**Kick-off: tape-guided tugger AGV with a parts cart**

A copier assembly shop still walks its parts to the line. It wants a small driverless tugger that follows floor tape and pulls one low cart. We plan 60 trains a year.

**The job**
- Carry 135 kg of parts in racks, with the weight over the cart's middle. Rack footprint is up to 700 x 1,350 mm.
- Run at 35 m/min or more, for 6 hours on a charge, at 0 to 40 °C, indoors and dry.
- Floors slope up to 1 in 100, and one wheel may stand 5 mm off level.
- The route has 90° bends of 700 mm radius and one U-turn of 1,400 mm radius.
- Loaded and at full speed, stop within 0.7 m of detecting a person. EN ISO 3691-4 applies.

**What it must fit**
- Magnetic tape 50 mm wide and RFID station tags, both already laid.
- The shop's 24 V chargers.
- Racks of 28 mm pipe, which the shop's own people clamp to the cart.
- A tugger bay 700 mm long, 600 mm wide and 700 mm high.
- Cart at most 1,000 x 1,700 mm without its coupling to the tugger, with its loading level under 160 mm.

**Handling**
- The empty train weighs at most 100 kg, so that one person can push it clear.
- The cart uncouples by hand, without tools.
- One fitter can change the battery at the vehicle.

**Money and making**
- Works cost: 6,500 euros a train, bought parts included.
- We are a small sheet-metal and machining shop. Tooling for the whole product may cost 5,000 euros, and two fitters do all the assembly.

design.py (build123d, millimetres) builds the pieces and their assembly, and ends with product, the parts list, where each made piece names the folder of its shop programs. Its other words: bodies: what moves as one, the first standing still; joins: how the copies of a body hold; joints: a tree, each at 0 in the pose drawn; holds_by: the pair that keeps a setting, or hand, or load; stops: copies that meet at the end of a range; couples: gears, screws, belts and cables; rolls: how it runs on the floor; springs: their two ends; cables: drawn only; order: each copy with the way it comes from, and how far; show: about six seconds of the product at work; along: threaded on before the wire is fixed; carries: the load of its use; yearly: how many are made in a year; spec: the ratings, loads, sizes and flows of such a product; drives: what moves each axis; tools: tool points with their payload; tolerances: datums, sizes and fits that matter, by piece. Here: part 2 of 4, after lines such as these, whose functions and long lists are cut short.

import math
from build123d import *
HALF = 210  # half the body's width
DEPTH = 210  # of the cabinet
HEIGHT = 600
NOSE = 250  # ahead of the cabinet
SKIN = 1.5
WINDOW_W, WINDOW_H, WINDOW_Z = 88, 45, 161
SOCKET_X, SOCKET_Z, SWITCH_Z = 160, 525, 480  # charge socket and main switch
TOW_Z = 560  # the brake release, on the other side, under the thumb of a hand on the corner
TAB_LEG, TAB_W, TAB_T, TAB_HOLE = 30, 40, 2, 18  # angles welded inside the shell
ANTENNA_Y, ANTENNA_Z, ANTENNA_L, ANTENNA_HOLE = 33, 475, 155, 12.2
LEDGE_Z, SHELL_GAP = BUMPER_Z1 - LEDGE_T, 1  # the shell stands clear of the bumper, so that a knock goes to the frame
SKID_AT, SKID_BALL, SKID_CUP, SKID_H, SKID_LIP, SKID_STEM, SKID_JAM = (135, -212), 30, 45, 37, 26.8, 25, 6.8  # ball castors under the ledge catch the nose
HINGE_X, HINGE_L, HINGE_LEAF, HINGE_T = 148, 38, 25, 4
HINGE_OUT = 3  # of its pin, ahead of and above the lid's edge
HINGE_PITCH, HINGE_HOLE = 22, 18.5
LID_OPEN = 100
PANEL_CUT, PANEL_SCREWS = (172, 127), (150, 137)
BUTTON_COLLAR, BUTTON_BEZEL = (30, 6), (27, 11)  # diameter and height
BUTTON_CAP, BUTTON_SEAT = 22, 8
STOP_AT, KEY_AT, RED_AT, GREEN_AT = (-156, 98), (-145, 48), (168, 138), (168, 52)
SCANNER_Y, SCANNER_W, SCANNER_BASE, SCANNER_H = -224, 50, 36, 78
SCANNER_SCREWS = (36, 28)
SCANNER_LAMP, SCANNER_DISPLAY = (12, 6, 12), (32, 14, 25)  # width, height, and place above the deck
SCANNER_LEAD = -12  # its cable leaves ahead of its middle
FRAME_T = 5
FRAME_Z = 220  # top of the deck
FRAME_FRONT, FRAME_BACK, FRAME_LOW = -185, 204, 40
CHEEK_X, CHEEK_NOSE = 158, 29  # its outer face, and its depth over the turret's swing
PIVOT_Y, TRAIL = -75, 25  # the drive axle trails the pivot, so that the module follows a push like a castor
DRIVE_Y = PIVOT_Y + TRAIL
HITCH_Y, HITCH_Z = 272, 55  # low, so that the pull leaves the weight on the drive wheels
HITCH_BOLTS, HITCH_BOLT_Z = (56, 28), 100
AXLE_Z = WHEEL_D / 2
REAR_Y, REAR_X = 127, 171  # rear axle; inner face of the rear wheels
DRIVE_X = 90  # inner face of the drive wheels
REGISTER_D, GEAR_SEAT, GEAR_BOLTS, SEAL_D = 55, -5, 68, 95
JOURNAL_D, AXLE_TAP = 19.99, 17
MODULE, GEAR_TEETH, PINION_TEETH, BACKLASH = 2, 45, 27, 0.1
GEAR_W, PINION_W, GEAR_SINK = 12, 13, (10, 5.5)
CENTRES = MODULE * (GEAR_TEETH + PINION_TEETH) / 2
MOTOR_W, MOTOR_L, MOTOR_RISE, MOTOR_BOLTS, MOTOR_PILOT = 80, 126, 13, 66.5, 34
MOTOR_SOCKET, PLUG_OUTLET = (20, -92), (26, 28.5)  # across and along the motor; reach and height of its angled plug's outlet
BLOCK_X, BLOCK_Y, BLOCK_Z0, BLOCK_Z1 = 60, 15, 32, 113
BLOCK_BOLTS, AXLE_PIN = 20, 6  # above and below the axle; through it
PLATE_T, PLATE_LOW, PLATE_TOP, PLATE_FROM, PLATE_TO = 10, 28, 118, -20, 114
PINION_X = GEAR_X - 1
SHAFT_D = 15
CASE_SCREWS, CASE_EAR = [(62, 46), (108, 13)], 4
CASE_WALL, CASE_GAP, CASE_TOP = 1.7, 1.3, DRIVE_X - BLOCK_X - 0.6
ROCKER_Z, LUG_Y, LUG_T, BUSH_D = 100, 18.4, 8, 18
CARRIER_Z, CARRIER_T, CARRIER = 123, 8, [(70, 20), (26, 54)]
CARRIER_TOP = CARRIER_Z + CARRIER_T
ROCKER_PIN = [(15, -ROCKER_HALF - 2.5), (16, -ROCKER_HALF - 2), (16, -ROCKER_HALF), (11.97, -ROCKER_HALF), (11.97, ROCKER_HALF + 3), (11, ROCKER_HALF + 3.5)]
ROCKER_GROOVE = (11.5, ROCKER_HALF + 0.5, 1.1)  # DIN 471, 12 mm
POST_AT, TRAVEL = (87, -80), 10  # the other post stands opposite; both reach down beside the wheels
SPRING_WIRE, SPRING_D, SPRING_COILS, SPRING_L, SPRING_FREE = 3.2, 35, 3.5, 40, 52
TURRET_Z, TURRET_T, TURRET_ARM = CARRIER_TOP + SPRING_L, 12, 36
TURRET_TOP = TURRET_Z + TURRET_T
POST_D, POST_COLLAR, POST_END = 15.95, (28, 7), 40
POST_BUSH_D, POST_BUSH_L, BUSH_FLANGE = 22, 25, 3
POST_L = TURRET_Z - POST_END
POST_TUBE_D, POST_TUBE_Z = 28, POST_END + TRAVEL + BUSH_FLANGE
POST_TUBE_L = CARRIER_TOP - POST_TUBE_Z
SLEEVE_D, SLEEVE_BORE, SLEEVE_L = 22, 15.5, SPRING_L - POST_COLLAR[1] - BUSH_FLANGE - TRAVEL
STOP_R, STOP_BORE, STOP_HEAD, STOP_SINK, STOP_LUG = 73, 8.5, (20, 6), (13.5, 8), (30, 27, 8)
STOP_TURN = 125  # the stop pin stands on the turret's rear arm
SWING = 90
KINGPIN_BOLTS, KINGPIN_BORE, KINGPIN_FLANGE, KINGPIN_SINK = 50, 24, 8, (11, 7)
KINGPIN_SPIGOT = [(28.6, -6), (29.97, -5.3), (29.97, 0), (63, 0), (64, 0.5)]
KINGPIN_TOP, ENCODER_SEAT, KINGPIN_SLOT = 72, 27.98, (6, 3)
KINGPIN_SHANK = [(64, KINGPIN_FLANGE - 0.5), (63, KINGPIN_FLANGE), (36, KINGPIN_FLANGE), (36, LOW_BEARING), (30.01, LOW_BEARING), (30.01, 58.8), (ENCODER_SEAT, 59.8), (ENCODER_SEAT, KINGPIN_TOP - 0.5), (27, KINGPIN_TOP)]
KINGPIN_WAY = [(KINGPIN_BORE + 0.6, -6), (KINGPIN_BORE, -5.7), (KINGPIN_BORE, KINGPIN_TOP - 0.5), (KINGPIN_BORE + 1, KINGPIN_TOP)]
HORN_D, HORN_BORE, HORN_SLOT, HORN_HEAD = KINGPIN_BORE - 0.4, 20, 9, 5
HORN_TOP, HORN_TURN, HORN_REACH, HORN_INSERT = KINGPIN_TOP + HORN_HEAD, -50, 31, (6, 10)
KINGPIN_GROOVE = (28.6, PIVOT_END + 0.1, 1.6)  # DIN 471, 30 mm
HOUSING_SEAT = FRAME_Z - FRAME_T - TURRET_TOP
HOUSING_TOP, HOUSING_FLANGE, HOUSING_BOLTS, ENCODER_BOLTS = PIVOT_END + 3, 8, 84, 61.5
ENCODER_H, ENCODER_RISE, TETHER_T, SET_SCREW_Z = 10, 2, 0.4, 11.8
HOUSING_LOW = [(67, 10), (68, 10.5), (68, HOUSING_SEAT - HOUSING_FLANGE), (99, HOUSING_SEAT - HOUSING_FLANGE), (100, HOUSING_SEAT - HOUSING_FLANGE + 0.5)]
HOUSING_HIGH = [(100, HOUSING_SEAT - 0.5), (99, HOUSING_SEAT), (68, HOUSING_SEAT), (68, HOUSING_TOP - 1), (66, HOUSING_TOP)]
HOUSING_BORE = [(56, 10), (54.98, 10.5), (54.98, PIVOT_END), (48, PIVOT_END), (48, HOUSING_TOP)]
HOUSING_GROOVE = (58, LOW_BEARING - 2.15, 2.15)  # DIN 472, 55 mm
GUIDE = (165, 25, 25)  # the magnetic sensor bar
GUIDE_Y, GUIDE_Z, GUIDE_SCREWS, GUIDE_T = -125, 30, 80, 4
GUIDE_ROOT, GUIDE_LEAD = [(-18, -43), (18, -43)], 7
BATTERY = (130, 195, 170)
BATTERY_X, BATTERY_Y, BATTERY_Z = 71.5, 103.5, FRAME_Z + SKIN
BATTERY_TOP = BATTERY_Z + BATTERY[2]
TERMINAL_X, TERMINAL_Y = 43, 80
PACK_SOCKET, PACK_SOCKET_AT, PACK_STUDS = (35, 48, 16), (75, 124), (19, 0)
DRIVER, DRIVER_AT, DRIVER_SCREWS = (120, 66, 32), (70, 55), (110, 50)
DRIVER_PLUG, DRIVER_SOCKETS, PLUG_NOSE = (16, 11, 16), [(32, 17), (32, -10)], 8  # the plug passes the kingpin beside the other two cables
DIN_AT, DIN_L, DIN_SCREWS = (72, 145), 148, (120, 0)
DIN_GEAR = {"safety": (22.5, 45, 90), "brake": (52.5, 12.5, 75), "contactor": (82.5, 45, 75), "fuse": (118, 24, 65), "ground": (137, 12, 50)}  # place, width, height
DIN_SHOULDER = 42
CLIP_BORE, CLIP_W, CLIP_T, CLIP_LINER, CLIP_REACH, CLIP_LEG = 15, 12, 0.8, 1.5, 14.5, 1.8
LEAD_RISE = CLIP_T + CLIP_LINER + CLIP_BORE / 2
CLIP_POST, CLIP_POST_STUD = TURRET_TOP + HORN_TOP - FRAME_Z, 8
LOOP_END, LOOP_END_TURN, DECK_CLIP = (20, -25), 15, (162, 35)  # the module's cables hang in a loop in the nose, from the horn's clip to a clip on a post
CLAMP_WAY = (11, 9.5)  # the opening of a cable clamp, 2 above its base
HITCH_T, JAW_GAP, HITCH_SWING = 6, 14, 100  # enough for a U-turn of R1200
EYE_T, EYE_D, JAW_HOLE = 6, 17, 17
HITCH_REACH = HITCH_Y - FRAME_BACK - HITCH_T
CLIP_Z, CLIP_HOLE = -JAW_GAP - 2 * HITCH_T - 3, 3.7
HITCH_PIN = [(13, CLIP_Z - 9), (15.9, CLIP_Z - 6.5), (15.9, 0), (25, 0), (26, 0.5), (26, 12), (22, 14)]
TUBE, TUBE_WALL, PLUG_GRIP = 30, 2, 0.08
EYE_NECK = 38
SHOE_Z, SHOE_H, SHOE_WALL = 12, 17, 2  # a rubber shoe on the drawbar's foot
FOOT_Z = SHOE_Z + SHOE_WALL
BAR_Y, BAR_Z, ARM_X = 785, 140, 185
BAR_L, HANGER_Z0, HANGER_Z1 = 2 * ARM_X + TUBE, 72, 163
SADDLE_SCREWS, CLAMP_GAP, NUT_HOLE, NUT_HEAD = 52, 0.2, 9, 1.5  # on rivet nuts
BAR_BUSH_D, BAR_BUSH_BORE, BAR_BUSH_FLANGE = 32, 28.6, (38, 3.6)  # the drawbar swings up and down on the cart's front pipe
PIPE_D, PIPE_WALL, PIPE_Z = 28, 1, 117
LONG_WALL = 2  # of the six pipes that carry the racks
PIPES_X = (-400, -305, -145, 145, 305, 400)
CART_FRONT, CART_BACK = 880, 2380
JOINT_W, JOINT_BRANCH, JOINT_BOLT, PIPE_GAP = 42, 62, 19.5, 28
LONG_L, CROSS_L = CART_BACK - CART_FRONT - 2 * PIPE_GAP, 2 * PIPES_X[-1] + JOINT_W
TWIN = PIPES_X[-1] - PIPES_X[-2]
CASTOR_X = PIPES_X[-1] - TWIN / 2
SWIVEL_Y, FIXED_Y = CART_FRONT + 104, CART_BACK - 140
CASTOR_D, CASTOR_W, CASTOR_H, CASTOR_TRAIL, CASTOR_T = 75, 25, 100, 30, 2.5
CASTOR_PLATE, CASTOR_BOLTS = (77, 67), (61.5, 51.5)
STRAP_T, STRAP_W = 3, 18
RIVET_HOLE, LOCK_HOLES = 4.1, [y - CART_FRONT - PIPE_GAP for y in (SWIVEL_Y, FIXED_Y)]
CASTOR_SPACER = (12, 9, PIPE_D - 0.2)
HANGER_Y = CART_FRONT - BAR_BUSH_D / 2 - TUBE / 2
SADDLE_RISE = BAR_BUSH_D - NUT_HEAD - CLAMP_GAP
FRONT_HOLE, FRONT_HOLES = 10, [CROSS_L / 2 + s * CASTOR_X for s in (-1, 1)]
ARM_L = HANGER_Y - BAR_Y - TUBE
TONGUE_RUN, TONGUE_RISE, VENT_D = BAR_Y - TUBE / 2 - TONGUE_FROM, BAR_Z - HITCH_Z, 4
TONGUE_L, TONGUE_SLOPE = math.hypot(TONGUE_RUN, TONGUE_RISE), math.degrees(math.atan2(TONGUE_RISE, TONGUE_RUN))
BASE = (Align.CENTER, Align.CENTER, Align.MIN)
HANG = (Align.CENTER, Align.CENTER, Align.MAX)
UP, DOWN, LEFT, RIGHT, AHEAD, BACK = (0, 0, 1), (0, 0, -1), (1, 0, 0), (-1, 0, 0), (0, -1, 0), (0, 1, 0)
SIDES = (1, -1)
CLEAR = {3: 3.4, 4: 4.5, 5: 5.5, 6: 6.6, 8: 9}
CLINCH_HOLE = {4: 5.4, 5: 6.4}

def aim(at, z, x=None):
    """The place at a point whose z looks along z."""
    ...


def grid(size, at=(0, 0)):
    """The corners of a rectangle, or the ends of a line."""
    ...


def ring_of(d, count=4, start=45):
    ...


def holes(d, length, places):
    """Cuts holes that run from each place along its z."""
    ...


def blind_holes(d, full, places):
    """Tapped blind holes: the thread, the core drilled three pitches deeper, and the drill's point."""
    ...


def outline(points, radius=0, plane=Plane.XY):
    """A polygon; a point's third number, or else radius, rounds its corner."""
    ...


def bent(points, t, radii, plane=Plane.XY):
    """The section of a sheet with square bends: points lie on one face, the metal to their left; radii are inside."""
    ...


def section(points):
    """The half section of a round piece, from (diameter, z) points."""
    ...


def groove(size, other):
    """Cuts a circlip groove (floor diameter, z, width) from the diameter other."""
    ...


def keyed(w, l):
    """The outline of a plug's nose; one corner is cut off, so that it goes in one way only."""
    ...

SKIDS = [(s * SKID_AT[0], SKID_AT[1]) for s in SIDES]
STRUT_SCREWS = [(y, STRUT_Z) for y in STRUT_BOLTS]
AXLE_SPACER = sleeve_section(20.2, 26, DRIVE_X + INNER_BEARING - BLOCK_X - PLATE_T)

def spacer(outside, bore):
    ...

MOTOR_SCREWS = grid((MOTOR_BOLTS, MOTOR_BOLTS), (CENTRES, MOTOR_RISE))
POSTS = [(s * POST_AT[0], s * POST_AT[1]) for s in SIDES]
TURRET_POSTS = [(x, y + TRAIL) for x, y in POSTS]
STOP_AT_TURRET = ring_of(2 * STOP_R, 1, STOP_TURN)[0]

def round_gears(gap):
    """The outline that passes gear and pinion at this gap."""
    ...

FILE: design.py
def make_gear_case():
    """Shuts gear and pinion in with their grease; in the motor plate's coordinates. The hub's shoulder fills its mouth as a gap seal, and the axle's spacer centres it."""
    outside, inside = round_gears(CASE_GAP + CASE_WALL), round_gears(CASE_GAP)
    with BuildPart() as case:
        extrude(Pos(0, 0, PLATE_T) * outside, CASE_TOP - PLATE_T, dir=UP)
        with BuildSketch(Plane.XY.offset(PLATE_T)):
            for p in CASE_SCREWS:
                SlotCenterPoint(((p[0] + CENTRES) / 2, p[1] / 2), p, 11)
        extrude(amount=CASE_EAR)
        with Locations((CENTRES, 0, CASE_TOP)):  # over the pinion's screw
            Cylinder(6.5 + CASE_WALL, 0.6 + CASE_WALL, align=BASE)
        extrude(Pos(0, 0, PLATE_T + CASE_WALL) * inside, CASE_TOP - PLATE_T - 2 * CASE_WALL, dir=UP, mode=Mode.SUBTRACT)
        holes(13, CASE_WALL + 0.6, [Pos(CENTRES, 0, CASE_TOP - CASE_WALL)])
        holes(SEAL_D + 1, CASE_WALL, [Pos(0, 0, CASE_TOP - CASE_WALL)])
        with BuildSketch(Plane.XY.offset(PLATE_T)):  # the plate covers these
            Circle(AXLE_SPACER[0][1][0] / 2 + 0.15)
            SlotCenterToCenter(2 * BLOCK_BOLTS, 14.5, rotation=90)
            with Locations((CENTRES, 0)):
                Circle(MODULE * (PINION_TEETH + 2) / 2 + CASE_GAP)
        extrude(amount=CASE_WALL, mode=Mode.SUBTRACT)
        holes(CLEAR[4], CASE_EAR, [Pos(*p, PLATE_T) for p in CASE_SCREWS])
    return case.part


def make_carrier_plate():
    """Its two arms carry the post tubes, and its sides end the rocker's swing."""
    half = CARRIER + [(-x, y) for x, y in CARRIER[::-1]]
    middle = outline(half + [(-x, -y) for x, y in half], 6)
    with BuildPart() as plate:
        with BuildSketch():
            add(middle)
            SlotCenterPoint((0, 0), POST_AT, POST_TUBE_D + 12)
        extrude(amount=CARRIER_T)
        holes(POST_TUBE_D + 0.3, CARRIER_T, [Pos(p) for p in POSTS])
        holes(5, CARRIER_T, [Pos(p) for p in GUIDE_ROOT])
    return plate.part


def make_post_tube():
    """Has a bush at each end: the guide is 84 long, and its middle lies 92 above the floor, where the tyres pull."""
    mouth = POST_BUSH_D + 1
    return spacer([(POST_TUBE_D, 0), (POST_TUBE_D, POST_TUBE_L)], [(mouth, 0), (POST_BUSH_D, 0.5), (POST_BUSH_D, POST_TUBE_L - 0.5), (mouth, POST_TUBE_L)])


def make_carrier_lug():
    rise = CARRIER_Z - ROCKER_Z
    with BuildPart() as lug:
        extrude(outline([(-20, rise), (-13, -14, 8), (13, -14, 8), (20, rise)]), LUG_T, dir=UP)
        holes(12, LUG_T, [Pos(0, 0)])
    return lug.part


def make_rocker_pin():
    with BuildPart() as pin:
        revolve(section([(0, ROCKER_PIN[0][1])] + ROCKER_PIN + [(0, ROCKER_PIN[-1][1])]), Axis.Z)
        groove(ROCKER_GROOVE, 14)
    return pin.part


POST_SHANK = POST_L - POST_COLLAR[1]
GUIDE_POST = [(POST_D - 1.6, 0), (POST_D, 0.8), (POST_D, POST_SHANK), (POST_COLLAR[0], POST_SHANK), (POST_COLLAR[0], POST_L - 0.5), (POST_COLLAR[0] - 1, POST_L)]
STOP_TOP = SLEEVE_L + STOP_HEAD[1]
STOP_SEAT = STOP_TOP - STOP_SINK[1]
STOP_PIN = ([(POST_D - 1, 0), (POST_D, 0.5), (POST_D, SLEEVE_L), (STOP_HEAD[0], SLEEVE_L), (STOP_HEAD[0], STOP_TOP - 0.5), (STOP_HEAD[0] - 1, STOP_TOP)],
            [(STOP_BORE, 0), (STOP_BORE, STOP_SEAT), (STOP_SINK[0], STOP_SEAT), (STOP_SINK[0], STOP_TOP)])


def make_guide_post():
    """Hangs from the turret by its collar. It stands in its bushes when its screw is tightened, and so lines itself up."""
    with BuildPart() as post:
        revolve(section([(0, 0)] + GUIDE_POST + [(0, POST_L)]), Axis.Z)
        blind_holes(8, AXLE_TAP, [Pos(), aim((0, 0, POST_L), DOWN)])
    return post.part


def make_stop_pin():
    return spacer(*STOP_PIN)


def tube(d, bore, length):
    with BuildPart() as piece:
        Cylinder(d / 2, length, align=BASE)
        Cylinder(bore / 2, length, align=BASE, mode=Mode.SUBTRACT)
    return piece.part


def make_buffer_sleeve():
    return tube(SLEEVE_D, SLEEVE_BORE, SLEEVE_L)


def make_suspension_spring():
    return tube(SPRING_D, SPRING_D - 2 * SPRING_WIRE, SPRING_L)


def make_turret_plate():
    """Its origin lies on the kingpin, and the middle of its arms over the drive axle."""
    with BuildPart() as plate:
        with BuildSketch():
            Circle(42)
            SlotCenterPoint((0, TRAIL), TURRET_POSTS[0], TURRET_ARM)
        extrude(amount=TURRET_T)
        holes(30, TURRET_T, [Pos(0, 0)])
        chamfer(plate.edges().filter_by(GeomType.CIRCLE).filter_by(lambda e: e.is_closed), 0.5)
        holes(CLEAR[8], TURRET_T, [Pos(p) for p in TURRET_POSTS])
        holes(8, TURRET_T, [Pos(STOP_AT_TURRET)])
        holes(CLEAR[6], TURRET_T, [Pos(p) for p in ring_of(KINGPIN_BOLTS)])
        holes(*KINGPIN_SINK, [Pos(p) for p in ring_of(KINGPIN_BOLTS)])
    return plate.part


def make_kingpin():
    with BuildPart() as pin:
        revolve(section(KINGPIN_SPIGOT + KINGPIN_SHANK + KINGPIN_WAY[::-1]), Axis.Z)
        groove(KINGPIN_GROOVE, 32)
        holes(6, KINGPIN_FLANGE, [Pos(p) for p in ring_of(KINGPIN_BOLTS)])
        with Locations((0, 0, KINGPIN_TOP)):  # turns the cable horn
            Box(KINGPIN_SLOT[0], 2 * KINGPIN_BORE, KINGPIN_SLOT[1], align=HANG, mode=Mode.SUBTRACT)
    return pin.part


def make_cable_horn():
    """Lines the kingpin and turns with it by two keys; four fingers snap under its lower end, and let go at a firm pull.
    Its back is open, so that the cables are laid in with their plugs on. They leave along +x, where a clip on its head grips them."""
    (mouth, low), top, (insert, deep) = KINGPIN_WAY[0], KINGPIN_TOP, HORN_INSERT
    barb, front, side = mouth + 1, HORN_REACH + 8.5, CLIP_REACH + 7
    with BuildPart() as horn:
        revolve(section([(HORN_BORE + 1, low - 5), (HORN_D, low - 5), (barb, low - 1.3), (barb, low - 0.5), (HORN_D, low + 0.5), (HORN_D, top), (HORN_BORE, top), (HORN_BORE, low - 2)]), Axis.Z)
        extrude(outline([(-16, -side, 14), (front, -side, 4), (front, 9, 4), (5, 16, 14), (-16, 16, 14)], plane=Plane.XY.offset(top)), HORN_HEAD, dir=UP)
        holes(HORN_BORE, HORN_HEAD, [Pos(0, 0, top)])
        fillet(horn.edges().group_by(Axis.Z)[-1].filter_by(lambda e: e.is_closed), HORN_HEAD - 0.5)
        with Locations(*[Rot(0, 0, -HORN_TURN) * Pos(0, s * KINGPIN_BORE / 2, top) for s in SIDES]):
            Box(KINGPIN_SLOT[0] - 0.4, 3, KINGPIN_SLOT[1] - 0.3, align=HANG)
        with Locations((HORN_REACH, -CLIP_REACH, HORN_TOP)):
            Cylinder(insert - 0.5, deep, align=HANG)
            Cylinder(insert / 2, deep, align=HANG, mode=Mode.SUBTRACT)
            with GridLocations(CLIP_W + 2.4, 0, 2, 1):  # two ribs keep the clip from turning
                Box(2, 5, CLIP_LEG, align=BASE)
        with Locations((0, 0, low - 5)):
            Box(2, 2 * HORN_D, 30, align=BASE, mode=Mode.SUBTRACT)
            Box(2 * HORN_D, 2, 30, align=BASE, mode=Mode.SUBTRACT)
            Box(HORN_D, HORN_SLOT, 2 * HORN_TOP, align=(Align.MAX, Align.CENTER, Align.MIN), mode=Mode.SUBTRACT)
    return horn.part


def make_pivot_housing():
    with BuildPart() as housing:
        revolve(section(HOUSING_LOW + HOUSING_HIGH + HOUSING_BORE[::-1]), Axis.Z)
        groove(HOUSING_GROOVE, 53)
        holes(6, HOUSING_FLANGE, [Pos(x, y, HOUSING_SEAT - HOUSING_FLANGE) for x, y in ring_of(HOUSING_BOLTS)])
        blind_holes(3, 8, [aim((x, y, HOUSING_TOP), DOWN) for x, y in ring_of(ENCODER_BOLTS, 2, 90)])
    return housing.part


def make_guide_bracket():
    """From the carrier's top, over the front motor, down to the guide sensor."""
    with BuildPart() as bracket:
        extrude(bent([(-34, CARRIER_TOP + GUIDE_T), (GUIDE_Y, CARRIER_TOP + GUIDE_T), (GUIDE_Y, GUIDE_Z)], GUIDE_T, [6], Plane.YZ), GUIDE_SCREWS / 2 + 12, both=True)
        for s in SIDES:
            extrude(outline([(s * 15, GUIDE_Y + GUIDE_T), (s * 15, -66), (s * 27, -54), (s * 27, -30), (s * 60, -30), (s * 60, GUIDE_Y + GUIDE_T)], plane=Plane.XY.offset(100)), 50, dir=UP, mode=Mode.SUBTRACT)
            extrude(outline([(s * 15, 150), (s * 15, 95), (s * (GUIDE_SCREWS / 2 + 12), 58), (s * 60, 58), (s * 60, 150)], plane=Plane.XZ.offset(-GUIDE_Y)), GUIDE_T, dir=BACK, mode=Mode.SUBTRACT)
        holes(CLEAR[5], GUIDE_T, [Pos(x, y, CARRIER_TOP) for x, y in GUIDE_ROOT])
        holes(CLINCH_HOLE[4], GUIDE_T, [aim((s * GUIDE_SCREWS / 2, GUIDE_Y, GUIDE_Z + GUIDE[2] / 2), BACK) for s in SIDES])
    return bracket.part


# ---- Hitch and drawbar
def make_hitch_plate():
    """Its screws stand above the jaws."""
    top = HITCH_BOLT_Z + HITCH_BOLTS[1] / 2 + 13
    with BuildPart() as plate:
        with BuildSketch():
            with Locations((0, (FRAME_LOW + top) / 2)):
                RectangleRounded(HITCH_BOLTS[0] + 28, top - FRAME_LOW, 5)
            with Locations(*grid(HITCH_BOLTS, (0, HITCH_BOLT_Z))):
                Circle(CLEAR[8] / 2, mode=Mode.SUBTRACT)
        extrude(amount=HITCH_T)
    return plate.part


def make_hitch_jaw():
    """Its two shoulders meet the sides of the drawbar's end at the ends of the swing."""
    turn = math.radians(HITCH_SWING)
    shoulder = lambda along: (along * math.sin(turn) + TUBE / 2 * math.cos(turn), along * math.cos(turn) - TUBE / 2 * math.sin(turn))
    left = [(34, -HITCH_REACH, 0), (*shoulder(EYE_NECK + 11), 3), (*shoulder(EYE_NECK - 12), 4), (18, 21, 16)]
    with BuildPart() as jaw:
        extrude(outline(left + [(-x, y, r) for x, y, r in left[::-1]]), HITCH_T, dir=UP)
        holes(JAW_HOLE, HITCH_T, [Pos(0, 0)])
    return jaw.part


def make_hitch_pin():
    with BuildPart() as pin:
        revolve(section([(0, HITCH_PIN[0][1])] + HITCH_PIN + [(0, HITCH_PIN[-1][1])]), Axis.Z)
        holes(CLIP_HOLE, 20, [aim((-10, 0, CLIP_Z), LEFT)])
    return pin.part


def make_drawbar_eye():
    left = [(22, -20, 17), (TUBE / 2 - TUBE_WALL, EYE_NECK, 0)]
    with BuildPart() as eye:
        extrude(outline(left + [(-x, y, r) for x, y, r in left[::-1]]), EYE_T, dir=UP)
        holes(EYE_D, EYE_T, [Pos(0, 0)])
    return eye.part


def make_drawbar_end():
    """Shuts the tongue and carries the eye. It reaches down as a foot, which meets the floor before the eye can jam when someone treads on the tongue."""
    with BuildPart() as end:
        with BuildSketch():
            with Locations((0, FOOT_Z - HITCH_Z)):
                RectangleRounded(TUBE, HITCH_Z + TUBE / 2 + 1 - FOOT_Z, TUBE_WALL + 1, align=(Align.CENTER, Align.MIN))
        extrude(amount=EYE_T)
    return end.part


def square_tube(length):
    with BuildPart() as piece:
        with BuildSketch():
            RectangleRounded(TUBE, TUBE, TUBE_WALL + 1)
            RectangleRounded(TUBE - 2 * TUBE_WALL, TUBE - 2 * TUBE_WALL, 1, mode=Mode.SUBTRACT)
        extrude(amount=length)
    return piece.part


def make_drawbar_tongue():
    """Rises from the low hitch to the crossbar, so both ends are cut on the slant. A hole in its underside vents it while it is welded shut."""
    blank = square_tube(TONGUE_L + 2 * TUBE)
    with BuildPart() as tongue:
        with Locations((0, 0, -TUBE)):
            add(blank)
        for z, keep in ((0, Keep.TOP), (TONGUE_L, Keep.BOTTOM)):
            split(bisect_by=Plane(Pos(0, 0, z) * Rot(-TONGUE_SLOPE, 0, 0)), keep=keep)
        holes(VENT_D, TUBE_WALL, [aim((0, TUBE / 2, TONGUE_L / 2), AHEAD)])
    return tongue.part


def make_drawbar_crossbar():
    return square_tube(BAR_L)


def make_drawbar_arm():
    return square_tube(ARM_L)


HANGER_L = HANGER_Z1 - HANGER_Z0
HANGER_HOLES = [PIPE_Z - HANGER_Z0 + s * SADDLE_SCREWS / 2 for s in SIDES]


def make_drawbar_hanger():
    blank = square_tube(HANGER_L)
    with BuildPart() as hanger:
        add(blank)
        holes(NUT_HOLE, TUBE_WALL, [aim((0, TUBE / 2, z), AHEAD) for z in HANGER_HOLES])
    return hanger.part


def make_pipe_saddle():
    """Springs over a bush as its ears seat on a hanger's nuts."""
    ear, half, rise = SADDLE_SCREWS / 2 + 10, BAR_BUSH_D / 2 + 0.3, SADDLE_RISE
    with BuildPart() as saddle:
        extrude(bent([(-ear, 0), (-half, 0), (-half, rise), (half, rise), (half, 0), (ear, 0)], TAB_T, [TAB_T] * 4, Plane.XZ), TUBE / 2, both=True)
        holes(CLEAR[6], TAB_T, [Pos(p) for p in grid((SADDLE_SCREWS, 0))])
    return saddle.part


BAR_BUSH = ([(BAR_BUSH_FLANGE[0], -BAR_BUSH_FLANGE[1]), (BAR_BUSH_FLANGE[0], 0), (BAR_BUSH_D, 0), (BAR_BUSH_D, TUBE - 0.4), (BAR_BUSH_D - 0.8, TUBE)],
            [(BAR_BUSH_BORE + 1, -BAR_BUSH_FLANGE[1]), (BAR_BUSH_BORE, 0.5 - BAR_BUSH_FLANGE[1]), (BAR_BUSH_BORE, TUBE)])


def make_drawbar_bush():
    """Turns on the cart's front pipe; its flange runs against a pipe joint."""
    return spacer(*BAR_BUSH)


# ---- Cart
def make_long_pipe():
    return tube(PIPE_D, PIPE_D - 2 * LONG_WALL, LONG_L)


def make_edge_pipe():
    """A long pipe with holes for the rivets that keep the castors from sliding."""
    blank = make_long_pipe()
    with BuildPart() as pipe:
        add(blank)
        holes(RIVET_HOLE, 2 * LONG_WALL, [aim((0, PIPE_D / 2, z), AHEAD) for z in LOCK_HOLES])
    return pipe.part


def make_cross_pipe():
    return tube(PIPE_D, PIPE_D - 2 * PIPE_WALL, CROSS_L)


def make_front_pipe():
    """A cross pipe with a hole in its face before each castor."""
    blank = make_cross_pipe()
    with BuildPart() as pipe:
        add(blank)
        holes(FRONT_HOLE, 3 * PIPE_WALL, [aim((-PIPE_D / 2, 0, z), LEFT) for z in FRONT_HOLES])
    return pipe.part


def make_castor_plate():
    with BuildPart() as plate:
        with BuildSketch():
            RectangleRounded(TWIN + PIPE_D + 2 * STRAP_T, CASTOR_BOLTS[0] + STRAP_W + 4, 6)
            with Locations(*grid(CASTOR_BOLTS[::-1])):
                Circle(CLEAR[8] / 2, mode=Mode.SUBTRACT)
            with Locations(*grid((TWIN, 0))):
                Circle(CLEAR[4] / 2, mode=Mode.SUBTRACT)
        extrude(amount=STRAP_T)
    return plate.part


def make_castor_strap():
    """Its ends hug two pipes, and its screws draw them down onto the castor's plate."""
    half, leg = (TWIN + PIPE_D) / 2, PIPE_D - 4
    with BuildPart() as strap:
        extrude(bent([(-half, -leg), (-half, 0), (half, 0), (half, -leg)], STRAP_T, [PIPE_D / 2] * 2, Plane.XZ), STRAP_W / 2, both=True)
        holes(CLEAR[8], STRAP_T, [Pos(p) for p in grid((CASTOR_BOLTS[1], 0))])
    return strap.part


def make_castor_spacer():
    """A little shorter than the pipes are thick, so that the strap springs onto them."""
    return tube(*CASTOR_SPACER)


# ---- Bought: fasteners and bearings
def screw(standard, d, length):
    cap = {3: 5.5, 4: 7, 5: 8.5, 6: 10, 8: 13}
    button = {3: (5.7, 1.65), 4: (7.6, 2.2), 5: (9.5, 2.75), 6: (10.5, 3.3), 8: (14, 4.4)}
    point = min(0.12 * d, 0.6)
    if standard == "ISO4762":
        head, key = [(d, 0), (cap[d], 0), (cap[d], 0.9 * d), (0.9 * cap[d], d), (0, d)], 0.77 * d
    elif standard == "ISO7380":
        w, h = button[d]
        head, key = [(d, 0), (w, 0), (w, 0.15 * h), (0.9 * w, 0.4 * h), (0.66 * w, 0.78 * h), (0.4 * w, h), (0, h)], 0.6 * d
    else:
        head, key = [(d, -0.62 * d), (2.24 * d, 0), (0, 0)], 0.6 * d
    with BuildPart() as piece:
        revolve(section([(0, -length), (d - 2 * point, -length), (d, point - length)] + head), Axis.Z)
        with BuildSketch(Plane.XY.offset(head[-1][1])):
            RegularPolygon(key / 2, 6, major_radius=False)
        extrude(amount=-0.4 * d, mode=Mode.SUBTRACT)
    return piece.part


def blind_rivet(grip):
    """4 x 10, as set."""
    with BuildPart() as piece:
        revolve(section([(0, -grip - 5), (4.2, -grip - 4), (5.8, -grip - 1.2), (4, -grip + 0.15), (4, 0), (8.4, 0), (8.4, 0.6), (5.4, 1.4), (2.5, 1.7), (2.5, 0.5), (0, 0.5)]), Axis.Z)
    return piece.part


def make_rivet_nut():
    """M6, as set: its neck is folded behind the tube's wall."""
    with BuildPart() as piece:
        revolve(section([(7.2, NUT_HEAD), (13, NUT_HEAD), (13, 0), (NUT_HOLE, 0), (NUT_HOLE, -TUBE_WALL), (12, -TUBE_WALL), (12, -TUBE_WALL - 1.7), (8.9, -TUBE_WALL - 1.7), (8.9, -10.5), (6, -10.5), (6, -4), (7.2, -4)]), Axis.Z)
    return piece.part


def nut(d, flats, height, collar=0):
    with BuildPart() as piece:
        with BuildSketch():
            RegularPolygon(flats / 2, 6, major_radius=False)
        extrude(amount=height)
        if collar:
            Cylinder(0.45 * flats, collar, align=BASE)
        holes(d, max(height, collar), [Pos(0, 0)])
    return piece.part


def clinch_nut(d):
    with BuildPart() as piece:
        revolve(section([(d, -0.9), (CLINCH_HOLE[d], -0.9), (CLINCH_HOLE[d], 0), ({4: 7.9, 5: 8.7}[d], 0), ({4: 7.9, 5: 8.7}[d], 2), (d, 2)]), Axis.Z)
    return piece.part


def make_horn_insert():
    d, length = HORN_INSERT
    with BuildPart() as piece:
        revolve(section([(5, -length), (d, -length), (d, 0), (5, 0)]), Axis.Z)
    return piece.part


def make_wing_nut():
    with BuildPart() as piece:
        Cone(6, 4.8, 7.8, align=BASE)
        extrude(outline([(4, 2.8), (15, 11), (13, 15.6), (9, 15.6), (4, 7.8)], plane=Plane.XZ), 1.2, both=True)
        mirror(about=Plane.YZ)
        holes(6, 7.8, [Pos(0, 0)])
    return piece.part


def rod(d, length, align=BASE):
    with BuildPart() as piece:
        Cylinder(d / 2, length, align=align)
        chamfer(piece.edges().filter_by(GeomType.CIRCLE), 0.2)
    return piece.part


def clinch_stud(d, length):
    with BuildPart() as stud:
        Cylinder(d / 2, length, align=BASE)
        chamfer(stud.edges().sort_by(Axis.Z)[-1], 0.12 * d)
    return stud.part


def make_axle_pin():
    with BuildPart() as pin:
        Cylinder(AXLE_PIN / 2, 2 * BLOCK_Y, align=BASE)
        chamfer(pin.edges().filter_by(GeomType.CIRCLE), 0.6)
    return pin.part


def make_pack_buffer():
    with BuildPart() as buffer:
        Cone(8.4, 10, 7, align=HANG)
    return buffer.part


def make_skid_cup():
    """The cup of a ball castor: its seat on z = 0, its stem above."""
    middle = SKID_BALL / 2 - SKID_H
    mouth = math.sqrt(SKID_BALL ** 2 / 4 - (middle + SKID_LIP) ** 2)
    with BuildPart() as cup:
        revolve(outline([(0, -SKID_LIP), (mouth + 1, -SKID_LIP), (SKID_CUP / 2, middle), (SKID_CUP / 2, 0, 5), (4, 0), (4, SKID_STEM - 0.8), (3.2, SKID_STEM), (0, SKID_STEM)], plane=Plane.XZ), Axis.Z)
        with Locations((0, 0, middle)):
            Sphere(SKID_BALL / 2 + 0.1, mode=Mode.SUBTRACT)
    return cup.part


def make_skid_ball():
    with BuildPart() as ball:
        with Locations((0, 0, -SKID_H)):
            Sphere(SKID_BALL / 2, align=BASE)
    return ball.part


def make_set_screw():
    with BuildPart() as piece:
        Cylinder(1.5, 4, align=HANG)
        chamfer(piece.edges().sort_by(Axis.Z)[0], 0.35)
        with BuildSketch():
            RegularPolygon(0.75, 6, major_radius=False)
        extrude(amount=-1.5, mode=Mode.SUBTRACT)
    return piece.part


def bearing_ring(bore, d, width, balls=(), raceway=()):
    """One ring of a ball bearing; the row of balls stands on the inner ring and runs in the outer one."""
    with BuildPart() as ring:
        revolve(section([(bore + 0.8, 0), (d - 0.8, 0), (d, 0.4), (d, width - 0.4), (d - 0.8, width), (bore + 0.8, width), (bore, width - 0.4), (bore, 0.4)]), Axis.Z)
        with Locations((0, 0, width / 2)):
            if balls:
                Torus(balls[0] / 2, balls[1] / 2)
            if raceway:
                Torus(raceway[0] / 2, raceway[1] / 2, mode=Mode.SUBTRACT)
    return ring.part


def flanged_bush(d, length):
    """Sintered bronze with walls of 3, and its flange above z = 0."""
    bore, flange, end = d - 6, d + 6, BUSH_FLANGE - length
    with BuildPart() as bush:
        revolve(section([(bore + 0.8, end), (d - 0.8, end), (d, end + 0.4), (d, 0), (flange, 0), (flange, BUSH_FLANGE), (bore + 0.8, BUSH_FLANGE), (bore, BUSH_FLANGE - 0.4), (bore, end + 0.4)]), Axis.Z)
    return bush.part


def circlip(floor, free, thick):
    """Seated on a groove's floor; free is its other diameter."""
    with BuildPart() as clip:
        with BuildSketch():
            Circle(max(floor, free) / 2)
            Circle(min(floor, free) / 2, mode=Mode.SUBTRACT)
            Rectangle(0.15 * floor, floor, align=(Align.CENTER, Align.MAX), mode=Mode.SUBTRACT)
        extrude(amount=thick)
    return clip.part


def make_parallel_key():
    with BuildPart() as key:
        with BuildSketch():
            SlotOverall(12, 5)
        extrude(amount=5)
    return key.part


def make_r_clip():
    wire, grip, loop, bend = 3.2, 9.65, 7.7, 6.4
    y = 3.2 * wire
    x = math.sqrt((grip + bend) ** 2 - y ** 2)
    back = -x - math.sqrt((bend + loop) ** 2 - (y - loop) ** 2)
    f, g, tip = loop / (loop + bend), grip / (grip + bend), 60 + back - loop - wire / 2
    with BuildPart() as clip:
        with BuildLine() as path:
            Line((tip, 0), (back, 0))
            a = TangentArc((back, 0), (back + f * (-x - back), loop + f * (y - loop)), tangent=(-1, 0))
            b = TangentArc(a @ 1, (-g * x, g * y), tangent=a % 1)
            c = TangentArc(b @ 1, (g * x, g * y), tangent=b % 1)
            TangentArc(c @ 1, (x + 0.77 * bend, y - 0.64 * bend), tangent=c % 1)
        with BuildSketch(Plane((tip, 0, 0), z_dir=RIGHT)):
            Circle(wire / 2)
        sweep(path=path.line)
    return clip.part


def grommet(hole, bore, flange, wall):
    """Pushed in from above until its tapered lip snaps under the wall."""
    with BuildPart() as ring:
        revolve(section([(bore, 2), (flange, 2), (flange, 0), (hole, 0), (hole, -wall), (hole + 1.4, -wall), (hole - 1, -wall - 3), (bore, -wall - 3)]), Axis.Z)
    return ring.part


def ribbed_plug(shape, wall):
    """shape(inset) is the tube's outline, set in by so much. The four ribs are drawn bent back to the tube's bore."""
    head, sleeve, hollow, rib = shape(0), shape(wall + 1.2), shape(wall + 2.8), shape(wall - PLUG_GRIP / 2)
    with BuildPart() as plug:
        extrude(head, 4, dir=UP)
        fillet(plug.edges().group_by(Axis.Z)[-1], 1.6)
        extrude(sleeve, 13, dir=DOWN)
        for k in range(4):
            extrude(Pos(0, 0, -2.8 * (k + 1)) * rib, 0.9, dir=UP)
        extrude(hollow, 13, dir=DOWN, mode=Mode.SUBTRACT)
    return plug.part


def make_tube_plug():
    return ribbed_plug(lambda inset: RectangleRounded(TUBE - 2 * inset, TUBE - 2 * inset, max(TUBE_WALL + 1 - inset, 0.5)), TUBE_WALL)


def make_drawbar_shoe():
    """Is stretched over the drawbar's foot."""
    with BuildPart() as shoe:
        Box(TUBE + 2 * SHOE_WALL, EYE_T + 2 * SHOE_WALL, SHOE_H, align=BASE)
        fillet(shoe.edges() - shoe.edges().group_by(Axis.Z)[-1], SHOE_WALL)
        with Locations((0, 0, SHOE_WALL)):
            Box(TUBE - PLUG_GRIP, EYE_T - PLUG_GRIP, SHOE_H, align=BASE, mode=Mode.SUBTRACT)
    return shoe.part


def make_pipe_cap():
    return ribbed_plug(lambda inset: Circle(PIPE_D / 2 - inset), PIPE_WALL)


def make_clip_band():
    """A P-clip shut round the module's cables, which run along y; its screw is on +x."""
    r, bend, upper, end = LEAD_RISE - CLIP_T / 2, 1.5 + CLIP_T / 2, CLIP_LEG - CLIP_T / 2, CLIP_REACH + CLIP_W / 2
    fall = math.degrees(math.asin((LEAD_RISE - upper - bend) / (r + bend)))
    knee = (r + bend) * math.cos(math.radians(fall))
    with BuildPart() as band:
        with BuildLine(Plane.XZ) as path:
            Line((end, CLIP_T / 2), (0, CLIP_T / 2))
            CenterArc((0, LEAD_RISE), r, -90, -270 - fall)
            CenterArc((knee, upper + bend), bend, 180 - fall, 90 + fall)
            Line((knee, upper), (end, upper))
        with BuildSketch(Plane((end, 0, CLIP_T / 2), BACK, RIGHT)):
            Rectangle(CLIP_W, CLIP_T)
        sweep(path=path.line)
        holes(5.3, CLIP_LEG, [Pos(CLIP_REACH, 0)])
        fillet(band.edges().filter_by(Axis.Z).group_by(Axis.X)[-1], 0.4 * CLIP_W)
    return band.part


def make_clip_liner():
    """A rubber channel that grips the band's edges."""
    with BuildPart() as liner:
        with BuildSketch(Plane.YZ) as channel:
            with Locations((0, (CLIP_T + CLIP_LINER - 0.8) / 2)):
                Rectangle(CLIP_W + 2.4, CLIP_T + CLIP_LINER + 0.8)
            with Locations((0, CLIP_T / 2)):
                Rectangle(CLIP_W + 0.1, CLIP_T + 0.1, mode=Mode.SUBTRACT)
            with Locations((0, -0.5)):
                Rectangle(CLIP_W - 4, 1.2, mode=Mode.SUBTRACT)
        extrude(amount=6.7)
        revolve(channel.sketch, Axis((0, 0, LEAD_RISE), BACK), 293)
        split(bisect_by=Plane.XY)
    return liner.part


def make_clip_post():
    """Holds the loop's fixed end level with the horn, so that the loop hangs clear of the deck."""
    with BuildPart() as post:
        with BuildSketch():
            RegularPolygon(4, 6, major_radius=False)
        extrude(amount=CLIP_POST)
        Cylinder(2.5, CLIP_POST_STUD, align=HANG)
        chamfer(post.edges().sort_by(Axis.Z)[0], 0.5)
        holes(5, 10, [aim((0, 0, CLIP_POST), DOWN)])
    return post.part

def make_cable_clamp():
    """A strap on a self-adhesive base; the cables run along y."""
    w, h = CLAMP_WAY
    with BuildPart() as clamp:
        with BuildSketch():
            RectangleRounded(20, 20, 2)
        extrude(amount=2)
        with Locations((0, 0, 2)):
            Box(w + 3, 8, h + 1.5, align=BASE)
            Box(w, 8, h, align=BASE, mode=Mode.SUBTRACT)
    return clamp.part


# ---- Bought: cart fittings
def make_joint_half():
    """Half a pressed T joint: the cross pipe runs along x, the branch along +y."""
    with BuildPart() as half:
        with Locations(aim((-JOINT_W / 2, 0, 0), LEFT)):
            Cylinder(PIPE_D / 2 + 2.3, JOINT_W, align=BASE)
        with Locations(aim((0, 0, 0), BACK)):
            Cylinder(PIPE_D / 2 + 2, JOINT_BRANCH, align=BASE)
        split(bisect_by=Plane.XY.offset(1))
        holes(PIPE_D, 2 * JOINT_W, [aim((-JOINT_W, 0, 0), LEFT)])
        holes(PIPE_D, JOINT_BRANCH, [aim((0, PIPE_GAP, 0), BACK)])
        with BuildSketch(Plane.XY.offset(8)):  # takes the nut, or the screw's head
            with Locations((0, JOINT_BOLT)):
                RegularPolygon(5.15, 6, major_radius=False)
        extrude(amount=PIPE_D, mode=Mode.SUBTRACT)
        holes(CLEAR[6], PIPE_D, [Pos(0, JOINT_BOLT, 0)])
    return half.part


CASTOR_AXLE_Z = CASTOR_D / 2 - CASTOR_H
CASTOR_HUB = 32


def castor_top():
    with BuildPart() as plate:
        with BuildSketch():
            RectangleRounded(*CASTOR_PLATE, 6)
            with Locations(*grid(CASTOR_BOLTS)):
                Circle(4.25, mode=Mode.SUBTRACT)
        extrude(amount=-CASTOR_T)
    return plate.part


def castor_legs(top, trail):
    """Two legs from the height top to the axle bolt."""
    with BuildPart() as legs:
        for s in SIDES:
            with BuildSketch(Plane.XZ.offset(s * (CASTOR_HUB + CASTOR_T) / 2)):
                with Locations((0, top - 2)):
                    Rectangle(42, 4)
                with Locations((-trail, CASTOR_AXLE_Z)):
                    Circle(10.5)
                make_hull()
            extrude(amount=CASTOR_T / 2, both=True)
            with BuildSketch(Plane((-trail, s * (CASTOR_HUB / 2 + CASTOR_T), CASTOR_AXLE_Z), LEFT, (0, s, 0))):
                RegularPolygon(6.5, 6, major_radius=False)
            extrude(amount=5)
        with Locations(aim((-trail, 0, CASTOR_AXLE_Z), BACK)):
            Cylinder(4, CASTOR_HUB)
    return legs.part


def make_swivel_plate():
    top = castor_top()
    with BuildPart() as plate:
        add(top)
        revolve(section([(0, -CASTOR_T), (36, -CASTOR_T), (46, -6.5), (10, -6.5), (10, -14.2), (15, -14.2), (10, -16.5), (0, -16.5)]), Axis.Z)
    return plate.part


def make_swivel_fork():
    legs = castor_legs(-11.5, CASTOR_TRAIL)
    with BuildPart() as fork:
        add(legs)
        with Locations((0, 0, -11.5)):
            Box(42, CASTOR_HUB, CASTOR_T, align=HANG)
            Cone(25, 23, 4.8, align=BASE)
        holes(10.2, 20, [Pos(0, 0, -20)])
    return fork.part


def make_fixed_bracket():
    top, legs = castor_top(), castor_legs(-CASTOR_T, 0)
    with BuildPart() as bracket:
        add(top)
        add(legs)
    return bracket.part


def make_castor_wheel():
    r, w, hub = CASTOR_D / 2, CASTOR_W / 2, CASTOR_HUB / 2 - 0.2
    half = [(4.1, hub), (9, hub), (9, 5), (25, 5), (28, w), (r, w, 4)]
    with BuildPart() as wheel:
        revolve(outline(half + [(x, -z, *rest) for x, z, *rest in half[::-1]], plane=Plane.XZ), Axis.Z)
    return wheel.part


# ---- Bought: drives, sensors and electrics
PLUG_SEAT = MOTOR_RISE + MOTOR_W / 2 + 2
MOTOR_PLUG = aim((MOTOR_SOCKET[0], PLUG_SEAT, MOTOR_SOCKET[1]), BACK, UP)


def make_gear_motor():
    """Gearhead, brushless motor and brake, behind the flange at z = 0; the shaft lies on z, and an M17 socket stands on top."""
    with BuildPart() as motor:
        with BuildSketch():
            with Locations((0, MOTOR_RISE)):
                RectangleRounded(MOTOR_W, MOTOR_W, 5)
        extrude(amount=-42)
        with BuildSketch(Plane.XY.offset(-42)):
            with Locations((0, MOTOR_RISE)):
                RectangleRounded(MOTOR_W, MOTOR_W, 13)
        extrude(amount=-52)
        with Locations((0, MOTOR_RISE, 0)):
            Cylinder(36, MOTOR_L, align=HANG)
        chamfer(motor.edges().group_by(Axis.Z)[0], 3)
        Cylinder(MOTOR_PILOT / 2 - 0.01, 3, align=BASE)
        with Locations(MOTOR_PLUG * Pos(0, 0, 8)):
            Cylinder(8.5, 25, align=HANG)
        holes(18.1, 30, [Pos(0, 0, -20)])
        holes(6, 15, [aim((x - CENTRES, y, 0), DOWN) for x, y in MOTOR_SCREWS])
    return motor.part


def make_motor_plug():
    """Its coupling nut lies on z = 0, and its cable leaves along +x."""
    reach, height = PLUG_OUTLET
    with BuildPart() as plug:
        revolve(section([(17, 0), (22, 0), (22, 14), (19, 14), (19, height + 6), (15, height + 8), (0, height + 8), (0, 8), (17, 8)]), Axis.Z)
        with Locations(aim((0, 0, height), LEFT)):
            Cylinder(6.5, reach, align=BASE)
    return plug.part


def make_sensor_plug():
    with BuildPart() as plug:
        revolve(section([(8, 0), (10, 0), (10, 18), (7, 26), (0, 26), (0, 5), (8, 5)]), Axis.Z)
    return plug.part


SHAFT_SEAT = PINION_X - BLOCK_X
SHAFT_END, KEY_Z = SHAFT_SEAT + PINION_W - 0.5, SHAFT_SEAT + 6.2


def make_motor_shaft():
    with BuildPart() as shaft:
        revolve(section([(0, -19.9), (18, -19.9), (18, SHAFT_SEAT), (SHAFT_D, SHAFT_SEAT), (SHAFT_D, SHAFT_END - 0.5), (SHAFT_D - 1, SHAFT_END), (0, SHAFT_END)]), Axis.Z)
        with BuildSketch(Plane((SHAFT_D / 2 - 3, 0, KEY_Z), UP, LEFT)):
            SlotOverall(12, 5)
        extrude(amount=5, mode=Mode.SUBTRACT)
        holes(5, 12, [aim((0, 0, SHAFT_END), DOWN)])
    return shaft.part


def make_encoder_case():
    """It rides on its own hub; two spring wings only keep it from turning."""
    foot = ENCODER_BOLTS / 2 + 3.5
    with BuildPart() as case:
        with Locations((0, 0, ENCODER_RISE)):
            Cylinder(25, ENCODER_H - ENCODER_RISE, align=BASE)
        with Locations((0, 0, ENCODER_H)):
            Box(10, 53, 3, align=HANG)
        for s in SIDES:
            extrude(bent([(s * foot, 0), (s * 26, 0), (s * 26, ENCODER_H)][::-s], TETHER_T, [0.5], Plane.YZ), 5, both=True)
        holes(36.2, ENCODER_H, [Pos(0, 0)])
        holes(CLEAR[3], TETHER_T, [Pos(p) for p in ring_of(ENCODER_BOLTS, 2, 90)])
    return case.part


def make_encoder_hub():
    with BuildPart() as hub:
        revolve(section([(28, ENCODER_RISE), (36, ENCODER_RISE), (36, ENCODER_H + 3.8), (28, ENCODER_H + 3.8)]), Axis.Z)
        holes(3, 6, [aim((18, 0, SET_SCREW_Z), RIGHT)])
    return hub.part


def housing(size, corner=3, tapped=(), d=4, deep=12, through=(), boot=None):
    """A bought unit's case on z = 0, with tapped holes in its underside or holes through it; boot is the place where its lead leaves."""
    with BuildPart() as case:
        with BuildSketch():
            RectangleRounded(*size[:2], corner)
        extrude(amount=size[2])
        chamfer(case.edges().group_by(Axis.Z)[-1], 0.8)
        if tapped:
            holes(d, deep, [Pos(p) for p in tapped])
        if through:
            holes(CLEAR[d], size[2], [Pos(p) for p in through])
        if boot:
            with Locations(boot):
                Cylinder(4, 6, align=BASE)
    return case.part


def flanged_case(size, screws):
    """A case on a foot plate that stands out at both ends."""
    with BuildPart() as case:
        with BuildSketch():
            RectangleRounded(*size[:2], 3)
            with Locations(*grid(screws)):
                Circle(CLEAR[4] / 2, mode=Mode.SUBTRACT)
        extrude(amount=3)
        Box(screws[0] - 12, size[1], size[2], align=BASE)
    return case.part


def make_motor_driver():
    blank = flanged_case(DRIVER, DRIVER_SCREWS)
    with BuildPart() as driver:
        add(blank)
        for p in DRIVER_SOCKETS:
            extrude(Pos(*p, DRIVER[2]) * keyed(DRIVER_PLUG[0] - 2 - PLUG_GRIP, DRIVER_PLUG[1] - 2 - PLUG_GRIP), PLUG_NOSE, dir=DOWN, mode=Mode.SUBTRACT)
    return driver.part


def keyed_plug(w, l, h):
    """Its body stands on z = 0, and its nose lies below."""
    with BuildPart() as plug:
        Box(w, l, h, align=BASE)
        extrude(keyed(w - 2, l - 2), PLUG_NOSE, dir=DOWN)
    return plug.part


def make_pack_socket():
    """Its mouth looks along +y."""
    w, l, h = PACK_SOCKET
    with BuildPart() as socket:
        Box(w, l, h, align=BASE)
        extrude(aim((0, l / 2, h / 2), BACK) * keyed(w - 2 - PLUG_GRIP, h - 2 - PLUG_GRIP), PLUG_NOSE, dir=AHEAD, mode=Mode.SUBTRACT)
        holes(3.6, h, [Pos(p) for p in grid(PACK_STUDS)])
    return socket.part


def make_terminal_boot():
    """Is stretched over a battery's pole and its lug; the lead leaves along +x."""
    with BuildPart() as boot:
        revolve(outline([(0, 0), (10.5, 0), (10.5, 12, 3), (0, 12)], plane=Plane.XZ), Axis.Z)
        with Locations(aim((0, 0, 5), LEFT)):
            Cylinder(4.5, 18, align=BASE)
        holes(15.5, 9.5, [Pos()])
        holes(5.2, 18, [aim((0, 0, 5), LEFT)])
    return boot.part


def make_scanner_base():
    blank = housing((SCANNER_W, SCANNER_W, SCANNER_BASE), tapped=grid(SCANNER_SCREWS), d=3, deep=6, boot=aim((0, SCANNER_LEAD, 0), DOWN))
    with BuildPart() as base:
        add(blank)
        with BuildSketch(Plane.XZ.offset(SCANNER_W / 2)):
            for w, h, z in (SCANNER_LAMP, SCANNER_DISPLAY):
                with Locations((0, z)):
                    RectangleRounded(w, h, 1.5)
        extrude(amount=-1.5, mode=Mode.SUBTRACT)
    return base.part


def make_scanner_head():
    with BuildPart() as head:
        with BuildSketch():
            RectangleRounded(SCANNER_W, SCANNER_W, 3)
        extrude(amount=3)
        with Locations((0, 0, 3)):
            Cone(22, 23.5, SCANNER_H - SCANNER_BASE - 11, align=BASE)
        with Locations((0, 0, SCANNER_H - SCANNER_BASE)):
            Cylinder(23.5, 8, align=HANG)
        fillet(head.edges().group_by(Axis.Z)[-1], 3)
    return head.part


def make_antenna():
    """Its stud passes the wall along -z; the rod stands along +y."""
    with BuildPart() as antenna:
        Cylinder(6, 10, align=HANG)
        Cylinder(9, 15, align=BASE)
        with Locations(aim((0, -12, 14), BACK)):
            Cylinder(10, ANTENNA_L + 12, align=BASE)
        fillet(antenna.edges().filter_by(GeomType.CIRCLE).sort_by(Axis.Y)[-1], 7)
    return antenna.part


def panel_control(bezel, height, cap=0):
    """A metal 22 mm control: its bezel on z = 0, its barrel and plug below."""
    with BuildPart() as body:
        revolve(section([(0, -38), (18, -38), (18, -28), (20, -28), (20, -14), (22, -14), (22, 0), (bezel, 0), (bezel, height - 1.5), (bezel - 3, height), (0, height)]), Axis.Z)
        if cap:
            holes(cap, 3, [aim((0, 0, height), DOWN)])
    return body.part


def make_rotary_switch():
    blank = panel_control(32, 5)
    with BuildPart() as body:
        add(blank)
        with BuildSketch(Plane.XY.offset(5)):
            SlotOverall(28, 7)
        extrude(amount=13)
    return body.part


def make_charge_socket():
    """The plug's sleeve goes into its keyed ring, and opens the pilot switch there before the pins meet their contacts."""
    face = 12
    blank = panel_control(27, face)
    with BuildPart() as socket:
        add(blank)
        with BuildSketch(Plane.XY.offset(face)):
            Circle(9.5)
            Circle(7.5, mode=Mode.SUBTRACT)
            Rectangle(3, 10, align=(Align.CENTER, Align.MIN), mode=Mode.SUBTRACT)
            with Locations(*grid((8, 0))):
                Circle(1.25)
        extrude(amount=-10, mode=Mode.SUBTRACT)
    return socket.part


def make_button_body():
    blank, (bezel, height) = panel_control(*BUTTON_COLLAR), BUTTON_BEZEL
    with BuildPart() as body:
        add(blank)
        Cylinder(bezel / 2, height, align=BASE)
        chamfer(body.edges().sort_by(Axis.Z)[-1], 1)
        holes(BUTTON_CAP, height, [Pos(0, 0, BUTTON_SEAT)])
        holes(BUTTON_CAP + 2, 1.5, [Pos(0, 0, BUTTON_SEAT)])
    return body.part


def make_button_cap():
    with BuildPart() as cap:
        revolve(section([(0, 0), (BUTTON_CAP + 2, 0), (BUTTON_CAP + 2, 1.5), (BUTTON_CAP, 1.5), (BUTTON_CAP, 3.2), (BUTTON_CAP - 1, 3.7), (0, 3.7)]), Axis.Z)
    return cap.part


def make_stop_mushroom():
    with BuildPart() as head:
        revolve(outline([(0, 0), (8, 0), (8, 8), (14, 8, 1), (14, 24, 4), (0, 24)], plane=Plane.XZ), Axis.Z)
    return head.part


def make_switch_key():
    with BuildPart() as key:
        Cylinder(7, 3, align=BASE)
        extrude(outline([(-4, 3), (4, 3), (4, 8), (10, 12, 3), (8, 25, 5), (-8, 25, 5), (-10, 12, 3), (-4, 8)], plane=Plane.YZ), 1, both=True)
    return key.part


def make_touch_panel():
    with BuildPart() as panel:
        with BuildSketch():
            RectangleRounded(196, 146, 4)
        extrude(amount=8)
        with Locations((0, 0, 8)):
            Box(154, 86, 0.8, align=HANG, mode=Mode.SUBTRACT)
        with BuildSketch():
            RectangleRounded(PANEL_CUT[0] - 2, PANEL_CUT[1] - 2, 3)
        extrude(amount=-28)
        holes(3, 7, [Pos(p) for p in grid(PANEL_SCREWS)])  # brass inserts
    return panel.part


def hinge_leaf(spans):
    """A leaf along +x from the pin on z; its back lies on y = -HINGE_OUT."""
    with BuildPart() as leaf:
        extrude(outline([(4.3, -HINGE_L / 2), (HINGE_LEAF, -HINGE_L / 2, 3), (HINGE_LEAF, HINGE_L / 2, 3), (4.3, HINGE_L / 2)], plane=Plane.XZ.offset(HINGE_OUT)), HINGE_T, dir=BACK)
        for z0, z1 in spans:
            with BuildSketch(Plane.XY.offset(z0)):
                Circle(4)
                with Locations((0, HINGE_T - HINGE_OUT)):
                    Rectangle(4.3, HINGE_T - 1, align=(Align.MIN, Align.MAX))
            extrude(amount=z1 - z0)
        with Locations(*[aim((HINGE_HOLE, HINGE_T - HINGE_OUT, s * HINGE_PITCH / 2), BACK) for s in SIDES]):
            CounterSinkHole(2.15, 4.5, counter_sink_angle=90)
    return leaf.part


def make_hinge_lid_leaf():
    blank = hinge_leaf([(-7.9, 7.9)])
    with BuildPart() as leaf:
        add(blank)
        with Locations(*[(0, 0, s * (HINGE_L / 2 - 2)) for s in SIDES]):  # room for the stop lugs
            Box(19, 10, 4.4, mode=Mode.SUBTRACT)
        Cylinder(2, HINGE_L - 1)
    return leaf.part


def make_hinge_body_leaf():
    """The fully open lid lies against its two lugs."""
    spans = [(-HINGE_L / 2, -8), (8, HINGE_L / 2)]
    blank = hinge_leaf(spans)
    with BuildPart() as leaf:
        add(blank)
        for s in SIDES:
            with BuildSketch(Plane.XY.offset(s * (HINGE_L / 2 - 2))):
                with Locations(Rot(0, 0, 270 - LID_OPEN) * Pos(0, HINGE_OUT)):
                    Rectangle(8.5, 5, align=(Align.MIN, Align.MAX))
            extrude(amount=2, both=True)
        holes(4.04, HINGE_L, [Pos(0, 0, -HINGE_L / 2)])
    return leaf.part


def make_battery():
    with BuildPart() as battery:
        with BuildSketch():
            RectangleRounded(*BATTERY[:2], 5)
        extrude(amount=BATTERY[2])
        chamfer(battery.edges().group_by(Axis.Z)[0], 2)
        with Locations(*[(TERMINAL_X, s * TERMINAL_Y, BATTERY[2]) for s in SIDES]):
            Cylinder(8, 9, align=BASE)
    return battery.part


def make_din_rail():
    with BuildPart() as rail:  # EN 60715, 35 x 7.5
        extrude(bent([(-17.5, 6.5), (-13.5, 6.5), (-13.5, 0), (13.5, 0), (13.5, 6.5), (17.5, 6.5)], 1, [0.5] * 4, Plane.YZ), DIN_L / 2, both=True)
        holes(CLEAR[5], 1, [Pos(p) for p in grid(DIN_SCREWS)])
    return rail.part


def din_unit(name):
    """A unit whose foot hooks under the rail's lips; its terminals lie on its two shoulders."""
    _, width, height = DIN_GEAR[name]
    half = [(17.5, 0), (17.5, -1), (15, -1), (15, -4), (42, -4), (42, DIN_SHOULDER), (24, DIN_SHOULDER), (24, height)]
    with BuildPart() as unit:
        extrude(outline(half + [(-y, z) for y, z in half[::-1]], plane=Plane.YZ), width / 2, both=True)
    return unit.part


# ---- Places
PIVOT = Pos(0, PIVOT_Y, 0)
TURRET = Pos(0, PIVOT_Y, TURRET_TOP)
HORN = TURRET * Rot(0, 0, HORN_TURN)
BOGIE = Pos(0, DRIVE_Y, 0)
SIDE = [aim((0, DRIVE_Y, AXLE_Z), (s, 0, 0), (0, s, 0)) for s in SIDES]  # of the module: x toward that side's motor, y up, z outward
PLATES = [p * Pos(0, 0, BLOCK_X) for p in SIDE]
MOTORS = [p * Pos(CENTRES, 0, 0) for p in PLATES]
WHEELS = [p * Pos(0, 0, DRIVE_X) for p in SIDE] + [aim((s * REAR_X, REAR_Y, AXLE_Z), (s, 0, 0), (0, s, 0)) for s in SIDES]
STUBS = [aim((s * CHEEK_X, REAR_Y, AXLE_Z), (s, 0, 0)) for s in SIDES]
FLIP = Rot(180, 0, 0)
ROCKER = aim((0, DRIVE_Y, ROCKER_Z), AHEAD)
POST_PLACES = [BOGIE * Pos(p) for p in POSTS]
STOP_PLACE = TURRET * Pos(STOP_AT_TURRET)
STOP_LUGS = [PIVOT * Rot(0, 0, STOP_TURN + s * SWING) * aim((STOP_R, s * SLEEVE_D / 2, FRAME_Z - FRAME_T), (0, s, 0), (s, 0, 0)) for s in SIDES]
STRUT_SEATS = [aim((s * (CHEEK_X + FRAME_T), y, z), (s, 0, 0)) for s in SIDES for y, z in STRUT_SCREWS]
SKID_SEATS = [Pos(*p, LEDGE_Z - SKID_JAM) for p in SKIDS]
WINDOW = aim((0, SKIN - NOSE, WINDOW_Z), BACK)
GUIDE_PLACE = BOGIE * aim((0, GUIDE_Y, GUIDE_Z + GUIDE[2] / 2), AHEAD)
GUIDE_SOCKET = aim((0, GUIDE[1] / 2, GUIDE_LEAD), BACK)
HINGE_AT = (0, -HINGE_OUT, HEIGHT + HINGE_OUT)
LID_LEAVES = [Pos(s * HINGE_X, 0, 0) * aim(HINGE_AT, LEFT, BACK) for s in SIDES]
BODY_LEAVES = [Pos(s * HINGE_X, 0, 0) * aim(HINGE_AT, RIGHT, DOWN) for s in SIDES]
HINGE_SEATS = [p * aim((HINGE_HOLE, HINGE_T - HINGE_OUT, s * HINGE_PITCH / 2), BACK) for p in BODY_LEAVES + LID_LEAVES for s in SIDES]
CONTROLS = [Pos(*p, HEIGHT) for p in (STOP_AT, KEY_AT, RED_AT, GREEN_AT)]
SOCKET, MAIN_SWITCH = (aim((SOCKET_X, DEPTH, z), BACK) for z in (SOCKET_Z, SWITCH_Z))
TOW_SWITCH = aim((-SOCKET_X, DEPTH, TOW_Z), BACK)
POLE_X, POLE_FRONT, POLE_BACK = BATTERY_X + TERMINAL_X, BATTERY_Y - TERMINAL_Y, BATTERY_Y + TERMINAL_Y
BOOTS = [aim((s * POLE_X, y, BATTERY_TOP), UP, way) for s in SIDES for y, way in ((POLE_FRONT, (-s, 0, 0)), (POLE_BACK, AHEAD))]
DRIVER_PLUGS = [(DRIVER_AT[0] + x, DRIVER_AT[1] + y) for x, y in DRIVER_SOCKETS]
ANTENNA = aim((-HALF, ANTENNA_Y, ANTENNA_Z), RIGHT, AHEAD)
JOINTS = [aim((x, y, PIPE_Z), UP, (s, 0, 0)) for y, s in ((CART_FRONT, 1), (CART_BACK, -1)) for x in PIPES_X]
CASTORS = [aim((s * CASTOR_X, y, CASTOR_H), UP, AHEAD) for y in (SWIVEL_Y, FIXED_Y) for s in SIDES]
CASTOR_AXLES = [(s * CASTOR_X, y, CASTOR_D / 2) for y in (SWIVEL_Y + CASTOR_TRAIL, FIXED_Y) for s in SIDES]
SADDLES = [aim((s * ARM_X, HANGER_Y + TUBE / 2 + NUT_HEAD + CLAMP_GAP, PIPE_Z), BACK, UP) for s in SIDES]
BAR_BUSHES = [aim((s * (ARM_X - TUBE / 2), CART_FRONT, PIPE_Z), (s, 0, 0)) for s in SIDES]
P_CLIPS = [HORN * aim((HORN_REACH, 0, HORN_TOP), UP, AHEAD), Pos(*LOOP_END, FRAME_Z + CLIP_POST) * Rot(0, 0, LOOP_END_TURN + 90), Pos(*DECK_CLIP, FRAME_Z)]
